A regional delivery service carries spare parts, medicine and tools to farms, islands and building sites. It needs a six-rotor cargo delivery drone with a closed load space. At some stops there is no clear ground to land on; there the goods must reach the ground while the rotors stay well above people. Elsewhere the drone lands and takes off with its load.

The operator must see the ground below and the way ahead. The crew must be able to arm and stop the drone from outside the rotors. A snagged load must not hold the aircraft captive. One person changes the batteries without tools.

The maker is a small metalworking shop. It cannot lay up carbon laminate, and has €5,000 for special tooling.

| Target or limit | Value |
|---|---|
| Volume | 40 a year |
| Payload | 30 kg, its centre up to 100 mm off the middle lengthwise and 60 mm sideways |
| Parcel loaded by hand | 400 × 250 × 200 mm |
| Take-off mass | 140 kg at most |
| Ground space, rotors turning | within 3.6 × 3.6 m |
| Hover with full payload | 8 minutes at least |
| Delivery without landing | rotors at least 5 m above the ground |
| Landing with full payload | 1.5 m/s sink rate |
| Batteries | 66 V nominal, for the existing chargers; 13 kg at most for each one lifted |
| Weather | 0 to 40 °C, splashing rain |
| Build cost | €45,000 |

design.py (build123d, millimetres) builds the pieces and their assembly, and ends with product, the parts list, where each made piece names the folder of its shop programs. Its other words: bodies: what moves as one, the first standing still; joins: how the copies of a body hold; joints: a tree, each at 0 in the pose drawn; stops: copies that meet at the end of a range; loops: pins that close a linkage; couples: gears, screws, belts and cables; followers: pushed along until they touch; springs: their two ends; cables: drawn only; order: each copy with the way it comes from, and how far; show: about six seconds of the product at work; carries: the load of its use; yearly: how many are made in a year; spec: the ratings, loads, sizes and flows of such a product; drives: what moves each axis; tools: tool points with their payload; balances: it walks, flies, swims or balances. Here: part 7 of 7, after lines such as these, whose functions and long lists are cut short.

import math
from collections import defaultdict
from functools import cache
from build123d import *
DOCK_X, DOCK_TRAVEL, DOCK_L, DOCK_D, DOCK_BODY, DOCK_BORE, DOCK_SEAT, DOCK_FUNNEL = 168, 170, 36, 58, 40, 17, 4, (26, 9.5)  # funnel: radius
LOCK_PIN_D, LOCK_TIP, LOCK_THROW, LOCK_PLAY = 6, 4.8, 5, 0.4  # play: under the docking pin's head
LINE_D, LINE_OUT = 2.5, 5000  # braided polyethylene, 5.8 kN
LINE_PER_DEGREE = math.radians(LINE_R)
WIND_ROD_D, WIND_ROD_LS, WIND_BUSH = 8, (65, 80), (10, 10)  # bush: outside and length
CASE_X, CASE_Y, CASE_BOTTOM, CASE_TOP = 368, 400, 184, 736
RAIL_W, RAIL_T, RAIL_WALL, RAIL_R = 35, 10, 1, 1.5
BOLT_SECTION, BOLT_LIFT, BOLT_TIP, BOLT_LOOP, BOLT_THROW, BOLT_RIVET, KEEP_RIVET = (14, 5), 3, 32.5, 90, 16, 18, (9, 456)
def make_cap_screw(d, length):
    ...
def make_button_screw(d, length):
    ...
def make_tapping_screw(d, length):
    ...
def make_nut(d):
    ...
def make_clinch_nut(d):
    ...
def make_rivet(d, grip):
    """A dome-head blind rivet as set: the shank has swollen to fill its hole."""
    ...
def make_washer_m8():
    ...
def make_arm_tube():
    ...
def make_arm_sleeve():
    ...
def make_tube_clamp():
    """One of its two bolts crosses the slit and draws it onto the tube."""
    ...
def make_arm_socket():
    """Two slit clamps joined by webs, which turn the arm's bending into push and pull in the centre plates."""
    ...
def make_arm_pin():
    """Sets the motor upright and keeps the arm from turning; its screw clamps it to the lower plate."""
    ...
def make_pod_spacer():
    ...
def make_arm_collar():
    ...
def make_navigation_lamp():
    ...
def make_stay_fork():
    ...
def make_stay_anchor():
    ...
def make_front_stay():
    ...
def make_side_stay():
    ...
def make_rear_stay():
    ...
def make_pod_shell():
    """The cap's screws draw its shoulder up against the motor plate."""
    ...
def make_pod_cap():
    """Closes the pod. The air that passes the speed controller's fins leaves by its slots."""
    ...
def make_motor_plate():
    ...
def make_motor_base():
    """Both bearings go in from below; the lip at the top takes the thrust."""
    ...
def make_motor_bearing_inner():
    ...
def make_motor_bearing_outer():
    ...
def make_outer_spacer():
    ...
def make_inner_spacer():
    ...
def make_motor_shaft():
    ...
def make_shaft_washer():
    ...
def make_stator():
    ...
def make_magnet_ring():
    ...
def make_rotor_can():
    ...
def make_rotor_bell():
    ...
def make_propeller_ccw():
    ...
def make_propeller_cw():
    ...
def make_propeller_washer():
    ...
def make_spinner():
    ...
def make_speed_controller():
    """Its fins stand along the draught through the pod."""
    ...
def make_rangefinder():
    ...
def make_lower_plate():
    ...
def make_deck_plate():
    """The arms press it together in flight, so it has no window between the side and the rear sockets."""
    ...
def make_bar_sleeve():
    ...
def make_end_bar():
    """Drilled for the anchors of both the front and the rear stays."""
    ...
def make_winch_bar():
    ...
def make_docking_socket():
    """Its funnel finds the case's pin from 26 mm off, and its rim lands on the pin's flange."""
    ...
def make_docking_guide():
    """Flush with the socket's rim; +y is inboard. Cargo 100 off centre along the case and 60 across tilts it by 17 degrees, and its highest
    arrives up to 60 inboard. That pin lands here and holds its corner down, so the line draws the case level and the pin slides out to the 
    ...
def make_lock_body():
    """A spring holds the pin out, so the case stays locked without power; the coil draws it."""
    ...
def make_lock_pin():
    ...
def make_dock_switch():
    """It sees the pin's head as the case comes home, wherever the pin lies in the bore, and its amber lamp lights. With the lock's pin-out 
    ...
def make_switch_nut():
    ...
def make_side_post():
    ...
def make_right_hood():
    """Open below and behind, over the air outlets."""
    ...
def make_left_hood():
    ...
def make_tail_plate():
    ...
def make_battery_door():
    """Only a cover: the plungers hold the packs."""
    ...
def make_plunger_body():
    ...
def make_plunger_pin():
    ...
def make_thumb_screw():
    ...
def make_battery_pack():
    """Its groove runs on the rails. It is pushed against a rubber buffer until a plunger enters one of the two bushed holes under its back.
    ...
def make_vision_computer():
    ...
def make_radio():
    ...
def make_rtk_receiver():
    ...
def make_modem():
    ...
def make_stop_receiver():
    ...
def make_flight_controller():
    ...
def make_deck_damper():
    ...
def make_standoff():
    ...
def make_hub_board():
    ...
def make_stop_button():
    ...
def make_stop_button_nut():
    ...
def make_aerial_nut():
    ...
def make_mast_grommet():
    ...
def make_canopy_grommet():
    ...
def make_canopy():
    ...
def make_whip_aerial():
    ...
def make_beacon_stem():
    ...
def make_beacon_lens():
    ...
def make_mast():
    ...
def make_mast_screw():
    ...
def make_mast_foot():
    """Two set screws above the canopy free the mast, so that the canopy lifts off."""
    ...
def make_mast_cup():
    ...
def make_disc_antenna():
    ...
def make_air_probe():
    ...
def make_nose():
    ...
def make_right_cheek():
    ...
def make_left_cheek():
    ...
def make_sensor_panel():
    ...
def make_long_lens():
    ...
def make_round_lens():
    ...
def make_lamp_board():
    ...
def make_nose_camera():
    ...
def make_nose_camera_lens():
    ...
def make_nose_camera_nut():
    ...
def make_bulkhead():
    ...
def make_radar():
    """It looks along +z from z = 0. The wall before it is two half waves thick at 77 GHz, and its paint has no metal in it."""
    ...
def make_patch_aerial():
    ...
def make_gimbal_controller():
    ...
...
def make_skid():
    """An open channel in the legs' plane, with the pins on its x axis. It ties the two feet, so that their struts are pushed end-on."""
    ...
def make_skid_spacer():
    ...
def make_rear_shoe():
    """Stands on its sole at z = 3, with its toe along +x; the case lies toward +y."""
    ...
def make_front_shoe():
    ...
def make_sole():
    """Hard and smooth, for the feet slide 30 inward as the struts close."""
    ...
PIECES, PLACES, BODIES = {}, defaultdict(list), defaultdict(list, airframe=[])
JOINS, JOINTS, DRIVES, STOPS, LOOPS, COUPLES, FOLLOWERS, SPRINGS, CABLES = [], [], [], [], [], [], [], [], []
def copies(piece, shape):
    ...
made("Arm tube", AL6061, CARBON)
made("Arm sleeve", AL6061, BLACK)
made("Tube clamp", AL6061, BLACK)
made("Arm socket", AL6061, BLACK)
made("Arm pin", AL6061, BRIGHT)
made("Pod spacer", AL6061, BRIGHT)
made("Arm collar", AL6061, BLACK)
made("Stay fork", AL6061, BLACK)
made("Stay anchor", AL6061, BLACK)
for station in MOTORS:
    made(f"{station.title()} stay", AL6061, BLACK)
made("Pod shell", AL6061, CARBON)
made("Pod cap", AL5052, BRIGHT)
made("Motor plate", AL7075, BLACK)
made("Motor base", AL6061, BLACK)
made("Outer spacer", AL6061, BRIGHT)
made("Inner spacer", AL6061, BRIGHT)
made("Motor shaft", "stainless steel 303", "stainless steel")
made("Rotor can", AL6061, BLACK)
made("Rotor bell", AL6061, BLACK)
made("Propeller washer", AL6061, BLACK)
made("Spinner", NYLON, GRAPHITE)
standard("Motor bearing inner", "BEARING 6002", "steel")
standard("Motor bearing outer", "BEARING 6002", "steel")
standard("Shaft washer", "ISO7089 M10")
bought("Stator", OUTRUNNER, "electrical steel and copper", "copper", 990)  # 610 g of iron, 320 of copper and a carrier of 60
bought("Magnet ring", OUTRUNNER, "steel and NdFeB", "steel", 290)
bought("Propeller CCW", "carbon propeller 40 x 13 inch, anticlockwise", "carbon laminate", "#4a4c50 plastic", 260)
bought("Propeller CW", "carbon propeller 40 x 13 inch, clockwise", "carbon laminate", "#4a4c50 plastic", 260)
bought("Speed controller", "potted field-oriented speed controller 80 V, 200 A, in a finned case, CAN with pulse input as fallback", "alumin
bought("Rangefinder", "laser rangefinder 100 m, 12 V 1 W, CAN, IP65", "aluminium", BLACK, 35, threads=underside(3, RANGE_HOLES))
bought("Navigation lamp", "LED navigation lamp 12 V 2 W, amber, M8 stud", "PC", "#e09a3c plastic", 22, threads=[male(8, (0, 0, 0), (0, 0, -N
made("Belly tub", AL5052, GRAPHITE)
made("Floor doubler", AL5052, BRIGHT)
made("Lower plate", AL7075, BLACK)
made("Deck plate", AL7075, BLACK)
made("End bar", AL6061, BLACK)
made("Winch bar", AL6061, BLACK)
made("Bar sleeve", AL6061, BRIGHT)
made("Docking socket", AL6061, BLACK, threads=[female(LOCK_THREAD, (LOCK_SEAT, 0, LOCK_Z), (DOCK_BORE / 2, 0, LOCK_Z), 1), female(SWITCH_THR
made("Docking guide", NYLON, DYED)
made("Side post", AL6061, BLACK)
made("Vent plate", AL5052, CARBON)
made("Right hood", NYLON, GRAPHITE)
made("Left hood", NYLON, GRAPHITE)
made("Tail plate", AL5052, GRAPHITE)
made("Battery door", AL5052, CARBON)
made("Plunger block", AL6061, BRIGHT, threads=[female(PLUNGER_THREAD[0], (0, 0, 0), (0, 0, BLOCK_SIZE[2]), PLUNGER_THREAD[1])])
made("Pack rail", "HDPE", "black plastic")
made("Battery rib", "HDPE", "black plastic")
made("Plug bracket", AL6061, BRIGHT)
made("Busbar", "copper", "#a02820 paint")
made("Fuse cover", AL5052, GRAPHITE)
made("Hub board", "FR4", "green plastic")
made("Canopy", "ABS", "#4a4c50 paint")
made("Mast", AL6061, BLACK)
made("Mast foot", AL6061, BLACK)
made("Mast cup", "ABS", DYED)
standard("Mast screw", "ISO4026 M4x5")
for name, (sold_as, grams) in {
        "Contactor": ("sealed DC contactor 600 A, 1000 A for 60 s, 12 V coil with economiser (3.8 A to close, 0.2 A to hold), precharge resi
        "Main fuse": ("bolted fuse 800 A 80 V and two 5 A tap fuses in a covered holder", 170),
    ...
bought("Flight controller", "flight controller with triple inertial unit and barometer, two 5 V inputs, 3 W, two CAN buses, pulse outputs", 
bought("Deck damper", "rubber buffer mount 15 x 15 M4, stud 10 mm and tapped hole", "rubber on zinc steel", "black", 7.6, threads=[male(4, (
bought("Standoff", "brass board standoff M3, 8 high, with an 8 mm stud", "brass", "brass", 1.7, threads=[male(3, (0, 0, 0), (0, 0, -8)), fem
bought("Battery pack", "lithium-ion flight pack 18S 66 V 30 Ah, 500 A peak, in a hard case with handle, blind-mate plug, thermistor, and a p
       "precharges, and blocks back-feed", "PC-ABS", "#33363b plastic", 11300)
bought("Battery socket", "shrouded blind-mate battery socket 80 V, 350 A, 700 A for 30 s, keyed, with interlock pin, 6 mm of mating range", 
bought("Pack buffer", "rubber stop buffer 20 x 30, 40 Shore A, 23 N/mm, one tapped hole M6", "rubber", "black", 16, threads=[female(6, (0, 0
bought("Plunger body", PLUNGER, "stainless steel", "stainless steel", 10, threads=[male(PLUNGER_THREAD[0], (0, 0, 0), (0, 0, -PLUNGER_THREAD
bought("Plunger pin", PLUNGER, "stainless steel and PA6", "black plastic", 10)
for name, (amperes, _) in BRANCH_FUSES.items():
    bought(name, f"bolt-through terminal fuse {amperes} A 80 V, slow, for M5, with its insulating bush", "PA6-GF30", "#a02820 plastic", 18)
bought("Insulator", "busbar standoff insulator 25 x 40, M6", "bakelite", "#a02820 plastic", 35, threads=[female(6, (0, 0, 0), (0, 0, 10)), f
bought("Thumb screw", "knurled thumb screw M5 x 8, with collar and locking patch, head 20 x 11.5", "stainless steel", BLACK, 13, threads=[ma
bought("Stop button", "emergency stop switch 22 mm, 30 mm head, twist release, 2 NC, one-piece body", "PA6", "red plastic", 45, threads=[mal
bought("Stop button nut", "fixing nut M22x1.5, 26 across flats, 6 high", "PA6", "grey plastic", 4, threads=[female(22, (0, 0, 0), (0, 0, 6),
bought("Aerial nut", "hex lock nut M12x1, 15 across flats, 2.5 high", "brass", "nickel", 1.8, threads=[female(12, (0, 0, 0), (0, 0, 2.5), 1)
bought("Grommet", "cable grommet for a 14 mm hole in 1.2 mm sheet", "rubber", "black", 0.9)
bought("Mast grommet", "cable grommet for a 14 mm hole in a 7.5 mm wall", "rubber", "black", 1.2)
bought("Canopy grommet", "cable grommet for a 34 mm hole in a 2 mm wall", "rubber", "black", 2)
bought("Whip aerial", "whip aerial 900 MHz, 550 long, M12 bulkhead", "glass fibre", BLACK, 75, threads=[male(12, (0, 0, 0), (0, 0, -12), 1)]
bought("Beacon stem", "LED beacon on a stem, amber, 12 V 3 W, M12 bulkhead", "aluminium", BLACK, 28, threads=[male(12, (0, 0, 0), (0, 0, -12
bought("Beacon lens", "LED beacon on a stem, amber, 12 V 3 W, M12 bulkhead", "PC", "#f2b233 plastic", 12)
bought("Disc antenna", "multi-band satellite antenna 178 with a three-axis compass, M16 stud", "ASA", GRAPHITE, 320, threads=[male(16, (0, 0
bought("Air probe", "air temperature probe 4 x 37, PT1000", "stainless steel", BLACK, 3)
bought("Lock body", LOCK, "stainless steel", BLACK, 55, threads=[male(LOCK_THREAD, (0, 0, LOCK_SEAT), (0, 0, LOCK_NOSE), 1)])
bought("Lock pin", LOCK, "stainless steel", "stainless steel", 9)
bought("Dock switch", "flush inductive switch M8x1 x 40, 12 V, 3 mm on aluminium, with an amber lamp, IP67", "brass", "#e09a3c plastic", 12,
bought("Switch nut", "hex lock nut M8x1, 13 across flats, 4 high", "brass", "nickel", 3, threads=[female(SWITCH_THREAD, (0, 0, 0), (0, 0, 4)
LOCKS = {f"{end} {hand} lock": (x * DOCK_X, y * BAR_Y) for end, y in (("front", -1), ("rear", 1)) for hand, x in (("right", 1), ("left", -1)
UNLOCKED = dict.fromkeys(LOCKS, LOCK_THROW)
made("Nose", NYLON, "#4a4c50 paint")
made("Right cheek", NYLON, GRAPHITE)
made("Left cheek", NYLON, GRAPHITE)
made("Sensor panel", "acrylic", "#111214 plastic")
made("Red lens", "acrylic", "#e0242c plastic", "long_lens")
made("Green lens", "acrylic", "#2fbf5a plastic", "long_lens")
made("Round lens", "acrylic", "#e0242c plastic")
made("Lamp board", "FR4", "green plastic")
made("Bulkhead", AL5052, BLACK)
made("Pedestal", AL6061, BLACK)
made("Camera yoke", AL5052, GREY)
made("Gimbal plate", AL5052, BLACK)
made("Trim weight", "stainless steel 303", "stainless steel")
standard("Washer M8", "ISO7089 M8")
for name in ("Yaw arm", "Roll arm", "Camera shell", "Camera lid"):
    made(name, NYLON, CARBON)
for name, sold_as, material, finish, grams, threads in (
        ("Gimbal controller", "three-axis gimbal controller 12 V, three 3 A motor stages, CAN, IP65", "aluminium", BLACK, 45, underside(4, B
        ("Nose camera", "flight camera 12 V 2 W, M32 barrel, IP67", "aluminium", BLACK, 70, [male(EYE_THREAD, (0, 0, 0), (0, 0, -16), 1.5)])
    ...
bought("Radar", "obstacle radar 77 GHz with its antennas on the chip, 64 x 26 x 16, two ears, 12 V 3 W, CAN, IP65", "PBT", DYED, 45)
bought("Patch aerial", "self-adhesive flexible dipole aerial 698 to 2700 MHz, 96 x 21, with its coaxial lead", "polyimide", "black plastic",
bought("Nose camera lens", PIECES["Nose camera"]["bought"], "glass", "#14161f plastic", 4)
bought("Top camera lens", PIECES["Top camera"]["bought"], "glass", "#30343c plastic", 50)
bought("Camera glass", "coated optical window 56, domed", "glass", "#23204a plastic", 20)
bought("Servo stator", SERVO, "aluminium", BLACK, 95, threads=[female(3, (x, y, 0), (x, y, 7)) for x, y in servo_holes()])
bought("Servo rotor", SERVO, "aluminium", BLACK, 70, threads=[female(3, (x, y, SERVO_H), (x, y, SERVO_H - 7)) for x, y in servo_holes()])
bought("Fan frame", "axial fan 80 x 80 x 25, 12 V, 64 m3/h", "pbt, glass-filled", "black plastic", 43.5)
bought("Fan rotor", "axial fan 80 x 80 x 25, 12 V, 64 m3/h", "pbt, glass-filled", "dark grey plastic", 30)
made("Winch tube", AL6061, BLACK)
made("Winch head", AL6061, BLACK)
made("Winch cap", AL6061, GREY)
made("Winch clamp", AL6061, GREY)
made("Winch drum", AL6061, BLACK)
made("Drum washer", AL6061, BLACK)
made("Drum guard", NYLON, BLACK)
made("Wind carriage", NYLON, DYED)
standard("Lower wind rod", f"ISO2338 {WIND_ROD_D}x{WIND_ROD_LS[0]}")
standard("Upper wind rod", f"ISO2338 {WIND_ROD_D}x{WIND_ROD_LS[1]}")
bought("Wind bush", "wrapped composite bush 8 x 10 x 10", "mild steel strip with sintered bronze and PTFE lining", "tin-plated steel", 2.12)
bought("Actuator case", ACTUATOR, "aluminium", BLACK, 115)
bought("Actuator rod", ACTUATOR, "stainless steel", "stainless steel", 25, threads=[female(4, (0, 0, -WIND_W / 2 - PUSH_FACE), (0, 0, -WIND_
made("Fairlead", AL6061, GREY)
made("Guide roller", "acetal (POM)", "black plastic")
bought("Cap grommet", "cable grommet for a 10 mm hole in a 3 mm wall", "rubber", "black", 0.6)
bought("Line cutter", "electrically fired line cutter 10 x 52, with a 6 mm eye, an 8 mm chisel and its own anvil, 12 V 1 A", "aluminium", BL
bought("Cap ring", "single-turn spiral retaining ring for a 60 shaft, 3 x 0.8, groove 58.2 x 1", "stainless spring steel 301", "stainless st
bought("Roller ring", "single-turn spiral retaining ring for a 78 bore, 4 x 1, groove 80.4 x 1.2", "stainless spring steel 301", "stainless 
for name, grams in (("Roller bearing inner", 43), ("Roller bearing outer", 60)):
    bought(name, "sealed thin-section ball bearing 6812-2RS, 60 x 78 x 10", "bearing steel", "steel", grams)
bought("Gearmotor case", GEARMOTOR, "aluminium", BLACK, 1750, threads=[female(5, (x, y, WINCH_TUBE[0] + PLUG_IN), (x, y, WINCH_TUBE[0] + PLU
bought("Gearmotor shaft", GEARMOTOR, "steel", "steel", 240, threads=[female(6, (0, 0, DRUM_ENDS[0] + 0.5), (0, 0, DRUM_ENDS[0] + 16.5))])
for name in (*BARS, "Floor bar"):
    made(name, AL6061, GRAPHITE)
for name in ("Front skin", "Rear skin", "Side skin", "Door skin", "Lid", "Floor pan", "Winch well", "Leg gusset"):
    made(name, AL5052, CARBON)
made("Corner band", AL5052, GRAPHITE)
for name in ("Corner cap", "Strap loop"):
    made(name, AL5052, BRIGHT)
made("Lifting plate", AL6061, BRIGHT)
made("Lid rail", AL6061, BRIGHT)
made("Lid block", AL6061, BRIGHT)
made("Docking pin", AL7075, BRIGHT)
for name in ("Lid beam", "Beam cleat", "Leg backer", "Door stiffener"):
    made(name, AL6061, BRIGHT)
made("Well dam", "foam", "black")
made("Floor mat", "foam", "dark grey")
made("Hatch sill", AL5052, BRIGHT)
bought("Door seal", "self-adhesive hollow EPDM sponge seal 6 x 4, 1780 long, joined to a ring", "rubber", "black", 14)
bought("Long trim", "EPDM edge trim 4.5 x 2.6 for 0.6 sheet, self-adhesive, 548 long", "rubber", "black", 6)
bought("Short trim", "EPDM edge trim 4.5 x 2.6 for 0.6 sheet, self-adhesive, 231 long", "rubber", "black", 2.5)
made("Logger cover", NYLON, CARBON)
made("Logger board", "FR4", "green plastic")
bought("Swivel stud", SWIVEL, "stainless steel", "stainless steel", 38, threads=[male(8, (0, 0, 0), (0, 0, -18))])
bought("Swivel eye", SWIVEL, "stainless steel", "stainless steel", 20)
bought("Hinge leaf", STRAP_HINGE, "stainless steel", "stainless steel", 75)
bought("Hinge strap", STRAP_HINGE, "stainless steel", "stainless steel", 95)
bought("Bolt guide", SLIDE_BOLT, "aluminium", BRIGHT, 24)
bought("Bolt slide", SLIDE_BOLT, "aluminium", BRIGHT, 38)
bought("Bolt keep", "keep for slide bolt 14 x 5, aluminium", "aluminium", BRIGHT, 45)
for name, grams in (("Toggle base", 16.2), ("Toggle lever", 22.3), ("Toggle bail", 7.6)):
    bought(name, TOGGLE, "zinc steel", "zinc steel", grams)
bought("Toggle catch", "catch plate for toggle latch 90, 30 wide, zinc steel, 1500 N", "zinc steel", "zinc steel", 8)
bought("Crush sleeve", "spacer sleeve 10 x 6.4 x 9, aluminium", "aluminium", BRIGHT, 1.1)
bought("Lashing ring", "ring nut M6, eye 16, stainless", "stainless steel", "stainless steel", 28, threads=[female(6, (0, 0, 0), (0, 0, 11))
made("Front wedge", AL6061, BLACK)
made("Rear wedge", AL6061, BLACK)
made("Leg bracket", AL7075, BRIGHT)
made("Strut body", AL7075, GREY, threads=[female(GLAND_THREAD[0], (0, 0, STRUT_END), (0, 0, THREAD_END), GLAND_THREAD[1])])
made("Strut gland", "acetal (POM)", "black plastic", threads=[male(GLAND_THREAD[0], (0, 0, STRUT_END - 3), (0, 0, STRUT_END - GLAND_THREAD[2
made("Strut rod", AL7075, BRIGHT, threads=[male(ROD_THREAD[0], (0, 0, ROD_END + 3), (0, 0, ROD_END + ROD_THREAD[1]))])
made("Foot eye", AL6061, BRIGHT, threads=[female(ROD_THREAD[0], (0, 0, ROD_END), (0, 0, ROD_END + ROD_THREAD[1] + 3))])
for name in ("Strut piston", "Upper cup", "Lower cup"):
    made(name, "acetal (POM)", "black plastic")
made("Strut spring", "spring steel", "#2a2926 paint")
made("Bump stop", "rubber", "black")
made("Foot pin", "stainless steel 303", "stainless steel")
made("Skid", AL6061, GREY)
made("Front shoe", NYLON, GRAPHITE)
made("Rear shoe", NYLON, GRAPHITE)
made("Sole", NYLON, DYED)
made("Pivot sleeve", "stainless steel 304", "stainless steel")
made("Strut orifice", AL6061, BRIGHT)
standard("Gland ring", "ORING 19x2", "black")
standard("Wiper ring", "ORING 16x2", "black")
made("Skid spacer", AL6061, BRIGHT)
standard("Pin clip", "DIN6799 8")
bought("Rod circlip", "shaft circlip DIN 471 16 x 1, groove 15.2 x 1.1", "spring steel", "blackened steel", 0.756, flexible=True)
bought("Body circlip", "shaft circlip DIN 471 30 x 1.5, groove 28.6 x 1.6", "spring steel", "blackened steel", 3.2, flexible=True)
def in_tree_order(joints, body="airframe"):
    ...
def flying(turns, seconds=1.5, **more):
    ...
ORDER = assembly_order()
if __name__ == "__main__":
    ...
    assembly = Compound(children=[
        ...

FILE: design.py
        *copies("Lower plate", make_lower_plate()),  # Lower plate
        *copies("Arm socket", make_arm_socket()),  # Arm socket
        *copies("Deck plate", make_deck_plate()),  # Deck plate
        *copies("Vision computer", make_vision_computer()),  # Vision computer
        *copies("Radio", make_radio()),  # Radio
        *copies("RTK receiver", make_rtk_receiver()),  # RTK receiver
        *copies("Modem", make_modem()),  # Modem
        *copies("Stop receiver", make_stop_receiver()),  # Stop receiver
        *copies("Mast foot", make_mast_foot()),  # Mast foot
        *copies("Mast grommet", make_mast_grommet()),  # Mast grommet
        *copies("Deck damper", make_deck_damper()),  # Deck damper
        *copies("Flight controller", make_flight_controller()),  # Flight controller
        *copies("Standoff", make_standoff()),  # Standoff
        *copies("Hub board", make_hub_board()),  # Hub board
        *copies("Motor base", make_motor_base()),  # Motor base
        *copies("Motor bearing inner", make_motor_bearing_inner()),  # Motor bearing inner
        *copies("Motor bearing outer", make_motor_bearing_outer()),  # Motor bearing outer
        *copies("Outer spacer", make_outer_spacer()),  # Outer spacer
        *copies("Inner spacer", make_inner_spacer()),  # Inner spacer
        *copies("Stator", make_stator()),  # Stator
        *copies("Rotor bell", make_rotor_bell()),  # Rotor bell
        *copies("Motor shaft", make_motor_shaft()),  # Motor shaft
        *copies("Rotor can", make_rotor_can()),  # Rotor can
        *copies("Magnet ring", make_magnet_ring()),  # Magnet ring
        *copies("Shaft washer", make_shaft_washer()),  # Shaft washer
        *copies("Motor plate", make_motor_plate()),  # Motor plate
        *copies("Speed controller", make_speed_controller()),  # Speed controller
        *copies("Pod shell", make_pod_shell()),  # Pod shell
        *copies("Tube clamp", make_tube_clamp()),  # Tube clamp
        *copies("Arm tube", make_arm_tube()),  # Arm tube
        *copies("Arm collar", make_arm_collar()),  # Arm collar
        *copies("Navigation lamp", make_navigation_lamp()),  # Navigation lamp
        *copies("Arm sleeve", make_arm_sleeve()),  # Arm sleeve
        *copies("Pod spacer", make_pod_spacer()),  # Pod spacer
        *copies("Pod cap", make_pod_cap()),  # Pod cap
        *copies("Arm pin", make_arm_pin()),  # Arm pin
        *copies("Rangefinder", make_rangefinder()),  # Rangefinder
        *copies("Tail plate", make_tail_plate()),  # Tail plate
        *copies("Stop button", make_stop_button()),  # Stop button
        *copies("Stop button nut", make_stop_button_nut()),  # Stop button nut
        *copies("Right hood", make_right_hood()),  # Right hood
        *copies("Left hood", make_left_hood()),  # Left hood
        *copies("Nose", make_nose()),  # Nose
        *copies("Sensor panel", make_sensor_panel()),  # Sensor panel
        *copies("Red lens", make_long_lens()),  # Red lens
        *copies("Green lens", make_long_lens()),  # Green lens
        *copies("Round lens", make_round_lens()),  # Round lens
        *copies("Nose camera", make_nose_camera()),  # Nose camera
        *copies("Nose camera lens", make_nose_camera_lens()),  # Nose camera lens
        *copies("Nose camera nut", make_nose_camera_nut()),  # Nose camera nut
        *copies("Lamp board", make_lamp_board()),  # Lamp board
        *copies("Pedestal", make_pedestal()),  # Pedestal
        *copies("Camera yoke", make_camera_yoke()),  # Camera yoke
        *copies("Washer M8", make_washer_m8()),  # Washer M8
        *copies("Top camera", make_top_camera()),  # Top camera
        *copies("Top camera lens", make_top_camera_lens()),  # Top camera lens
        *copies("Gimbal plate", make_gimbal_plate()),  # Gimbal plate
        *copies("Servo stator", make_servo_stator()),  # Servo stator
        *copies("Servo rotor", make_servo_rotor()),  # Servo rotor
        *copies("Gimbal damper", make_gimbal_damper()),  # Gimbal damper
        *copies("Yaw arm", make_yaw_arm()),  # Yaw arm
        *copies("Roll arm", make_roll_arm()),  # Roll arm
        *copies("Camera shell", make_camera_shell()),  # Camera shell
        *copies("Camera module", make_camera_module()),  # Camera module
        *copies("Camera lid", make_camera_lid()),  # Camera lid
        *copies("Trim weight", make_trim_weight()),  # Trim weight
        *copies("Camera glass", make_camera_glass()),  # Camera glass
        *copies("Bulkhead", make_bulkhead()),  # Bulkhead
        *copies("Radar", make_radar()),  # Radar
        *copies("Patch aerial", make_patch_aerial()),  # Patch aerial
        *copies("Gimbal controller", make_gimbal_controller()),  # Gimbal controller
        *copies("Fan frame", make_fan_frame()),  # Fan frame
        *copies("Fan rotor", make_fan_rotor()),  # Fan rotor
        *copies("Right cheek", make_right_cheek()),  # Right cheek
        *copies("Left cheek", make_left_cheek()),  # Left cheek
        *copies("Side post", make_side_post()),  # Side post
        *copies("Front stay", make_front_stay()),  # Front stay
        *copies("Stay fork", make_stay_fork()),  # Stay fork
        *copies("Stay anchor", make_stay_anchor()),  # Stay anchor
        *copies("Side stay", make_side_stay()),  # Side stay
        *copies("Rear stay", make_rear_stay()),  # Rear stay
        *copies("End bar", make_end_bar()),  # End bar
        *copies("Winch bar", make_winch_bar()),  # Winch bar
        *copies("Bar sleeve", make_bar_sleeve()),  # Bar sleeve
        *copies("Docking socket", make_docking_socket()),  # Docking socket
        *copies("Docking guide", make_docking_guide()),  # Docking guide
        *copies("Lock body", make_lock_body()),  # Lock body
        *copies("Lock pin", make_lock_pin()),  # Lock pin
        *copies("Dock switch", make_dock_switch()),  # Dock switch
        *copies("Switch nut", make_switch_nut()),  # Switch nut
        *copies("Winch head", make_winch_head()),  # Winch head
        *copies("Gearmotor case", make_gearmotor_case()),  # Gearmotor case
        *copies("Gearmotor shaft", make_gearmotor_shaft()),  # Gearmotor shaft
        *copies("Winch tube", make_winch_tube()),  # Winch tube
        *copies("Winch cap", make_winch_cap()),  # Winch cap
        *copies("Cap grommet", make_cap_grommet()),  # Cap grommet
        *copies("Winch clamp", make_winch_clamp()),  # Winch clamp
        *copies("Winch drum", make_winch_drum()),  # Winch drum
        *copies("Drum washer", make_drum_washer()),  # Drum washer
        *copies("Roller bearing inner", make_roller_bearing_inner()),  # Roller bearing inner
        *copies("Roller bearing outer", make_roller_bearing_outer()),  # Roller bearing outer
        *copies("Guide roller", make_guide_roller()),  # Guide roller
        *copies("Roller ring", make_roller_ring()),  # Roller ring
        *copies("Cap ring", make_cap_ring()),  # Cap ring
        *copies("Drum guard", make_drum_guard()),  # Drum guard
        *copies("Wind carriage", make_wind_carriage()),  # Wind carriage
        *copies("Wind bush", make_wind_bush()),  # Wind bush

        *copies("Lower wind rod", make_wind_rod(WIND_ROD_LS[0])),  # Lower wind rod
        *copies("Upper wind rod", make_wind_rod(WIND_ROD_LS[1])),  # Upper wind rod
        *copies("Actuator case", make_actuator_case()),  # Actuator case
        *copies("Actuator rod", make_actuator_rod()),  # Actuator rod
        *copies("Fairlead", make_fairlead()),  # Fairlead
        *copies("Line cutter", make_line_cutter()),  # Line cutter
        *copies("Canopy", make_canopy()),  # Canopy
        *copies("Whip aerial", make_whip_aerial()),  # Whip aerial
        *copies("Beacon stem", make_beacon_stem()),  # Beacon stem
        *copies("Beacon lens", make_beacon_lens()),  # Beacon lens
        *copies("Aerial nut", make_aerial_nut()),  # Aerial nut
        *copies("Canopy grommet", make_canopy_grommet()),  # Canopy grommet
        *copies("Mast", make_mast()),  # Mast
        *copies("Mast cup", make_mast_cup()),  # Mast cup
        *copies("Disc antenna", make_disc_antenna()),  # Disc antenna
        *copies("Air probe", make_air_probe()),  # Air probe
        *copies("Mast screw", make_mast_screw()),  # Mast screw
        *copies("Plunger body", make_plunger_body()),  # Plunger body
        *copies("Plunger pin", make_plunger_pin()),  # Plunger pin
        *copies("Battery pack", make_battery_pack()),  # Battery pack
        *copies("Battery door", make_battery_door()),  # Battery door
        *copies("Thumb screw", make_thumb_screw()),  # Thumb screw
        *copies("Propeller CW", make_propeller_cw()),  # Propeller CW
        *copies("Propeller washer", make_propeller_washer()),  # Propeller washer
        *copies("Spinner", make_spinner()),  # Spinner
        *copies("Propeller CCW", make_propeller_ccw()),  # Propeller CCW
        *copies("Winch well", make_winch_well()),  # Winch well
        *copies("Lifting plate", make_lifting_plate()),  # Lifting plate
        *copies("Swivel stud", make_swivel_stud()),  # Swivel stud
        *copies("Swivel eye", make_swivel_eye()),  # Swivel eye
        *copies("Leg gusset", make_leg_gusset()),  # Leg gusset
        *copies("Leg backer", make_leg_backer()),  # Leg backer
        *copies("Side skin", make_side_skin()),  # Side skin
        *copies("Side stile", make_side_stile()),  # Side stile
        *copies("Side rail", make_side_rail()),  # Side rail
        *copies("Side upright", make_side_upright()),  # Side upright
        *copies("Main brace", make_main_brace()),  # Main brace
        *copies("Short brace", make_short_brace()),  # Short brace
        *copies("Long brace", make_long_brace()),  # Long brace
        *copies("Upper brace", make_upper_brace()),  # Upper brace
        *copies("Lower brace", make_lower_brace()),  # Lower brace
        *copies("Latch bar", make_latch_bar()),  # Latch bar
        *copies("Strap loop", make_strap_loop()),  # Strap loop
        *copies("Toggle base", make_toggle_base()),  # Toggle base
        *copies("Toggle lever", make_toggle_lever()),  # Toggle lever
        *copies("Toggle bail", make_toggle_bail()),  # Toggle bail
        *copies("Well dam", make_well_dam()),  # Well dam
        *copies("Front wedge", make_front_wedge()),  # Front wedge
        *copies("Rear wedge", make_rear_wedge()),  # Rear wedge
        *copies("Lid beam", make_lid_beam()),  # Lid beam
        *copies("Beam cleat", make_beam_cleat()),  # Beam cleat
        *copies("Front skin", make_front_skin()),  # Front skin
        *copies("Hatch sill", make_hatch_sill()),  # Hatch sill
        *copies("Long trim", make_long_trim()),  # Long trim
        *copies("Short trim", make_short_trim()),  # Short trim
        *copies("Crossbar", make_crossbar()),  # Crossbar
        *copies("Bolt guide", make_bolt_guide()),  # Bolt guide
        *copies("Bolt slide", make_bolt_slide()),  # Bolt slide
        *copies("Stile", make_stile()),  # Stile
        *copies("Rear skin", make_rear_skin()),  # Rear skin
        *copies("Door rail", make_door_rail()),  # Door rail
        *copies("Door upright", make_door_upright()),  # Door upright
        *copies("Door brace", make_door_brace()),  # Door brace
        *copies("Lid", make_lid()),  # Lid
        *copies("Lid rail", make_lid_rail()),  # Lid rail
        *copies("Lid block", make_lid_block()),  # Lid block
        *copies("Docking pin", make_docking_pin()),  # Docking pin
        *copies("Corner bar", make_corner_bar()),  # Corner bar
        *copies("Corner cap", make_corner_cap()),  # Corner cap
        *copies("Corner band", make_corner_band()),  # Corner band
        *copies("Logger cover", make_logger_cover()),  # Logger cover
        *copies("Logger board", make_logger_board()),  # Logger board
        *copies("Door skin", make_door_skin()),  # Door skin
        *copies("Door stiffener", make_door_stiffener()),  # Door stiffener
        *copies("Bolt keep", make_bolt_keep()),  # Bolt keep
        *copies("Hinge strap", make_hinge_strap()),  # Hinge strap
        *copies("Hinge leaf", make_hinge_leaf()),  # Hinge leaf
        *copies("Door seal", make_door_seal()),  # Door seal
        *copies("Floor pan", make_floor_pan()),  # Floor pan
        *copies("Floor bar", make_floor_bar()),  # Floor bar
        *copies("Crush sleeve", make_crush_sleeve()),  # Crush sleeve
        *copies("Lashing ring", make_lashing_ring()),  # Lashing ring
        *copies("Pallet end rail", make_pallet_end_rail()),  # Pallet end rail
        *copies("Toggle catch", make_toggle_catch()),  # Toggle catch
        *copies("Pallet side rail", make_pallet_side_rail()),  # Pallet side rail
        *copies("Floor mat", make_floor_mat()),  # Floor mat
        *copies("Strut body", make_strut_body()),  # Strut body
        *copies("Strut orifice", make_strut_orifice()),  # Strut orifice
        *copies("Strut gland", make_strut_gland()),  # Strut gland
        *copies("Wiper ring", make_wiper_ring()),  # Wiper ring
        *copies("Gland ring", make_gland_ring()),  # Gland ring
        *copies("Strut rod", make_strut_rod()),  # Strut rod
        *copies("Strut piston", make_strut_piston()),  # Strut piston
        *copies("Body circlip", make_body_circlip()),  # Body circlip
        *copies("Upper cup", make_upper_cup()),  # Upper cup
        *copies("Strut spring", make_strut_spring()),  # Strut spring
        *copies("Bump stop", make_bump_stop()),  # Bump stop
        *copies("Lower cup", make_lower_cup()),  # Lower cup
        *copies("Rod circlip", make_rod_circlip()),  # Rod circlip
        *copies("Foot eye", make_foot_eye()),  # Foot eye
        *copies("Pivot sleeve", make_pivot_sleeve()),  # Pivot sleeve
        *copies("Leg bracket", make_leg_bracket()),  # Leg bracket
        *copies("Skid", make_skid()),  # Skid
        *copies("Skid spacer", make_skid_spacer()),  # Skid spacer
        *copies("Front shoe", make_front_shoe()),  # Front shoe
        *copies("Sole", make_sole()),  # Sole
        *copies("Rear shoe", make_rear_shoe()),  # Rear shoe
        *copies("Foot pin", make_foot_pin()),  # Foot pin
        *copies("Pin clip", make_pin_clip()),  # Pin clip
        *copies("Button screw M3x6", make_button_screw(3, 6)),  # Button screw M3x6
        *copies("Button screw M3x10", make_button_screw(3, 10)),  # Button screw M3x10
        *copies("Button screw M4x6", make_button_screw(4, 6)),  # Button screw M4x6
        *copies("Button screw M4x8", make_button_screw(4, 8)),  # Button screw M4x8
        *copies("Button screw M4x10", make_button_screw(4, 10)),  # Button screw M4x10
        *copies("Button screw M4x12", make_button_screw(4, 12)),  # Button screw M4x12
        *copies("Button screw M4x30", make_button_screw(4, 30)),  # Button screw M4x30
        *copies("Button screw M5x10", make_button_screw(5, 10)),  # Button screw M5x10
        *copies("Button screw M5x25", make_button_screw(5, 25)),  # Button screw M5x25
        *copies("Button screw M5x50", make_button_screw(5, 50)),  # Button screw M5x50
        *copies("Button screw M6x8", make_button_screw(6, 8)),  # Button screw M6x8
        *copies("Button screw M6x12", make_button_screw(6, 12)),  # Button screw M6x12
        *copies("Button screw M6x16", make_button_screw(6, 16)),  # Button screw M6x16
        *copies("Button screw M6x20", make_button_screw(6, 20)),  # Button screw M6x20
        *copies("Button screw M6x25", make_button_screw(6, 25)),  # Button screw M6x25
        *copies("Button screw M6x30", make_button_screw(6, 30)),  # Button screw M6x30
        *copies("Button screw M6x35", make_button_screw(6, 35)),  # Button screw M6x35
        *copies("Button screw M8x30", make_button_screw(8, 30)),  # Button screw M8x30
        *copies("Button screw M10x16", make_button_screw(10, 16)),  # Button screw M10x16
        *copies("Cap screw M3x8", make_cap_screw(3, 8)),  # Cap screw M3x8
        *copies("Cap screw M3x10", make_cap_screw(3, 10)),  # Cap screw M3x10
        *copies("Cap screw M3x14", make_cap_screw(3, 14)),  # Cap screw M3x14
        *copies("Cap screw M4x10", make_cap_screw(4, 10)),  # Cap screw M4x10
        *copies("Cap screw M4x12", make_cap_screw(4, 12)),  # Cap screw M4x12
        *copies("Cap screw M4x75", make_cap_screw(4, 75)),  # Cap screw M4x75
        *copies("Cap screw M5x8", make_cap_screw(5, 8)),  # Cap screw M5x8
        *copies("Cap screw M5x10", make_cap_screw(5, 10)),  # Cap screw M5x10
        *copies("Cap screw M5x16", make_cap_screw(5, 16)),  # Cap screw M5x16
        *copies("Cap screw M5x25", make_cap_screw(5, 25)),  # Cap screw M5x25
        *copies("Cap screw M5x40", make_cap_screw(5, 40)),  # Cap screw M5x40
        *copies("Cap screw M5x50", make_cap_screw(5, 50)),  # Cap screw M5x50
        *copies("Cap screw M5x55", make_cap_screw(5, 55)),  # Cap screw M5x55
        *copies("Cap screw M5x70", make_cap_screw(5, 70)),  # Cap screw M5x70
        *copies("Cap screw M6x12", make_cap_screw(6, 12)),  # Cap screw M6x12
        *copies("Cap screw M6x16", make_cap_screw(6, 16)),  # Cap screw M6x16
        *copies("Cap screw M6x50", make_cap_screw(6, 50)),  # Cap screw M6x50
        *copies("Cap screw M8x20", make_cap_screw(8, 20)),  # Cap screw M8x20
        *copies("Cap screw M8x60", make_cap_screw(8, 60)),  # Cap screw M8x60
        *copies("Clinch nut M4", make_clinch_nut(4)),  # Clinch nut M4
        *copies("Clinch nut M5", make_clinch_nut(5)),  # Clinch nut M5
        *copies("Clinch nut M6", make_clinch_nut(6)),  # Clinch nut M6
        *copies("Nut M3", make_nut(3)),  # Nut M3
        *copies("Nut M4", make_nut(4)),  # Nut M4
        *copies("Nut M5", make_nut(5)),  # Nut M5
        *copies("Nut M6", make_nut(6)),  # Nut M6
        *copies("Nut M8", make_nut(8)),  # Nut M8
        *copies("Rivet 4 grip 3.6", make_rivet(4, 3.6)),  # Rivet 4 grip 3.6
        *copies("Rivet 4 grip 10.6", make_rivet(4, 10.6)),  # Rivet 4 grip 10.6
        *copies("Rivet 4 grip 12.1", make_rivet(4, 12.1)),  # Rivet 4 grip 12.1
        *copies("Rivet 4 grip 13.6", make_rivet(4, 13.6)),  # Rivet 4 grip 13.6
        *copies("Rivet 4.8 grip 1.6", make_rivet(4.8, 1.6)),  # Rivet 4.8 grip 1.6
        *copies("Rivet 4.8 grip 2.1", make_rivet(4.8, 2.1)),  # Rivet 4.8 grip 2.1
        *copies("Rivet 4.8 grip 2.4", make_rivet(4.8, 2.4)),  # Rivet 4.8 grip 2.4
        *copies("Rivet 4.8 grip 2.5", make_rivet(4.8, 2.5)),  # Rivet 4.8 grip 2.5
        *copies("Rivet 4.8 grip 2.7", make_rivet(4.8, 2.7)),  # Rivet 4.8 grip 2.7
        *copies("Rivet 4.8 grip 3.2", make_rivet(4.8, 3.2)),  # Rivet 4.8 grip 3.2
        *copies("Rivet 4.8 grip 3.5", make_rivet(4.8, 3.5)),  # Rivet 4.8 grip 3.5
        *copies("Rivet 4.8 grip 3.7", make_rivet(4.8, 3.7)),  # Rivet 4.8 grip 3.7
        *copies("Rivet 4.8 grip 5.2", make_rivet(4.8, 5.2)),  # Rivet 4.8 grip 5.2
        *copies("Rivet 4.8 grip 5.7", make_rivet(4.8, 5.7)),  # Rivet 4.8 grip 5.7
        *copies("Rivet 4.8 grip 6", make_rivet(4.8, 6)),  # Rivet 4.8 grip 6
        *copies("Rivet 4.8 grip 10.6", make_rivet(4.8, 10.6)),  # Rivet 4.8 grip 10.6
        *copies("Rivet 4.8 grip 11.2", make_rivet(4.8, 11.2)),  # Rivet 4.8 grip 11.2
        *copies("Rivet 4.8 grip 11.6", make_rivet(4.8, 11.6)),  # Rivet 4.8 grip 11.6
        *copies("Rivet 4.8 grip 12.1", make_rivet(4.8, 12.1)),  # Rivet 4.8 grip 12.1
        *copies("Rivet 4.8 grip 12.6", make_rivet(4.8, 12.6)),  # Rivet 4.8 grip 12.6
        *copies("Rivet 4.8 grip 12.7", make_rivet(4.8, 12.7)),  # Rivet 4.8 grip 12.7
        *copies("Rivet 4.8 grip 13.1", make_rivet(4.8, 13.1)),  # Rivet 4.8 grip 13.1
        *copies("Tapping screw 2.2x6.5", make_tapping_screw(2.2, 6.5)),  # Tapping screw 2.2x6.5
        *copies("Tapping screw 4.2x9.5", make_tapping_screw(4.2, 9.5)),  # Tapping screw 4.2x9.5
        *copies("Tapping screw 4.2x13", make_tapping_screw(4.2, 13)),  # Tapping screw 4.2x13
    ])

product = {
    "name": "Six-rotor cargo drone with a winched case",
    "yearly": 40,
    "pieces": {name: entry for name, entry in PIECES.items() if PLACES[name]},
    "bodies": dict(BODIES),
    "joins": JOINS,
    "joints": in_tree_order(JOINTS),
    "stops": STOPS,
    "loops": LOOPS,
    "couples": COUPLES,
    "followers": FOLLOWERS,
    "springs": SPRINGS,
    "drives": DRIVES,
    "balances": True,
    "tools": [{"on": "Floor pan-1", "at": [0, 0, CASE_BOTTOM + RAIL_T], "payload_kg": 30}],  # lashed with its centre within 100 of the floor's middle along the case, and 60 across
    "carries": [{"on": ["Floor bar-1", "Floor bar-2"], "newtons": 300}],
    # Supply rails
    #   66 V, 320 A in loaded hover and 950 A for seconds at twice that thrust: two packs, 800 A fuse, contactor, 70 mm2 leads, busbars; the return passes the current sensor.
    #     Each branch has its fuse under the plus bar, over a hatch in the belly: 150 A for an arm, 20 A for the winch, 5 A for the gimbal's converter.
    #   12 V, 15 A: two converters, each able to carry it alone, on 5 A tap fuses ahead of the contactor, joined through their output diodes on the hub board.
    #   12 V, 9 A for the gimbal: a third converter, behind the contactor.
    #   5 V, 3 A: two step-down stages on the hub board. One feeds only the flight controller, the other its second input and the accessories. Each outlet has a fuse.
    # Loads
    #   Six rotors: a 200 A controller in each pod, three phase leads, two 16 mm2 leads, and a lead with CAN, a pulse line as its fallback, and 12 V for the arm's lamp.
    #   Winch: the 15 A driver gives the phases in one lead, and brake, encoder and torque sensor in the other; CAN from the hub.
    #     Its follower axis feeds the level wind's actuator, and moves it by the drum's encoder: 2.5 mm a turn, 6.7 mm/s at full speed, against 70 N, or 200 with the line 10 degrees aside.
    #   Four locks, four dock switches and the line cutter: the dock controller, with 12 V and CAN from the hub. Each switch's lead joins that of its lock.
    #   Gimbal: its controller drives the three motors and reads their encoders by three leads; these and the camera's run through the hollow shafts.
    #   Fans, beacon, radar, radio, computer: 12 V from the hub. The computer feeds the three cameras, and sends their video to the radio by Ethernet.
    #   Flight controller, RTK receiver with the compass in its antenna, modem, current sensor: 5 V. Rangefinder: 12 V and CAN through the side right controller.
    #   Stop button and stop receiver: in series with the contactor's coil, on doubled wires, by way of the hub. The aircraft is armed and stopped by radio,
    #     from outside the rotors. Either cuts all drives; the winch brake closes, and the locks stay locked.
    #   Aerials: the radio has the whip, and the RTK receiver the disc. The stop receiver has one inside the canopy's tail and one on the nose's floor, so that
    #     one is always in view of the ground; the modem's lies inside the right cheek. These shells are plastic, and their paint has no metal in it.
    #   The case's logger has its own coin cell. The three lamp boards are chained from the radar's lead, so the last one's second socket stays empty.
    # Cooling air flows through the fuselage, so it is only splash-proof: its units are sealed, and its boards lacquered.
    # Each lead ends in a lug or keyed plug and is tied down along its way; these are left out
    "cables": CABLES,
    "order": ORDER,
    "show": [flying(1.5, gimbal_yaw=45, gimbal_pitch=30, **UNLOCKED),
             flying(3, winch=(LOCK_PLAY / 2 - DOCK_TRAVEL) / LINE_PER_DEGREE, gimbal_yaw=-45, gimbal_roll=15),
             flying(3.5, 0.5, **dict.fromkeys(LOCKS, 0)),
             flying(4, 0.5, **UNLOCKED),
             flying(5.5, winch=0, level_wind=LINE_D * DOCK_TRAVEL / LINE_PER_DEGREE / 360, gimbal_yaw=0, gimbal_roll=0, gimbal_pitch=85),
             flying(6, 0.5, gimbal_pitch=0, left_bolt=BOLT_THROW, right_bolt=BOLT_THROW),
             {"move": {"door": 80}, "seconds": 1}],
    "spec": {"grams": 85000, "volts": 66},
}
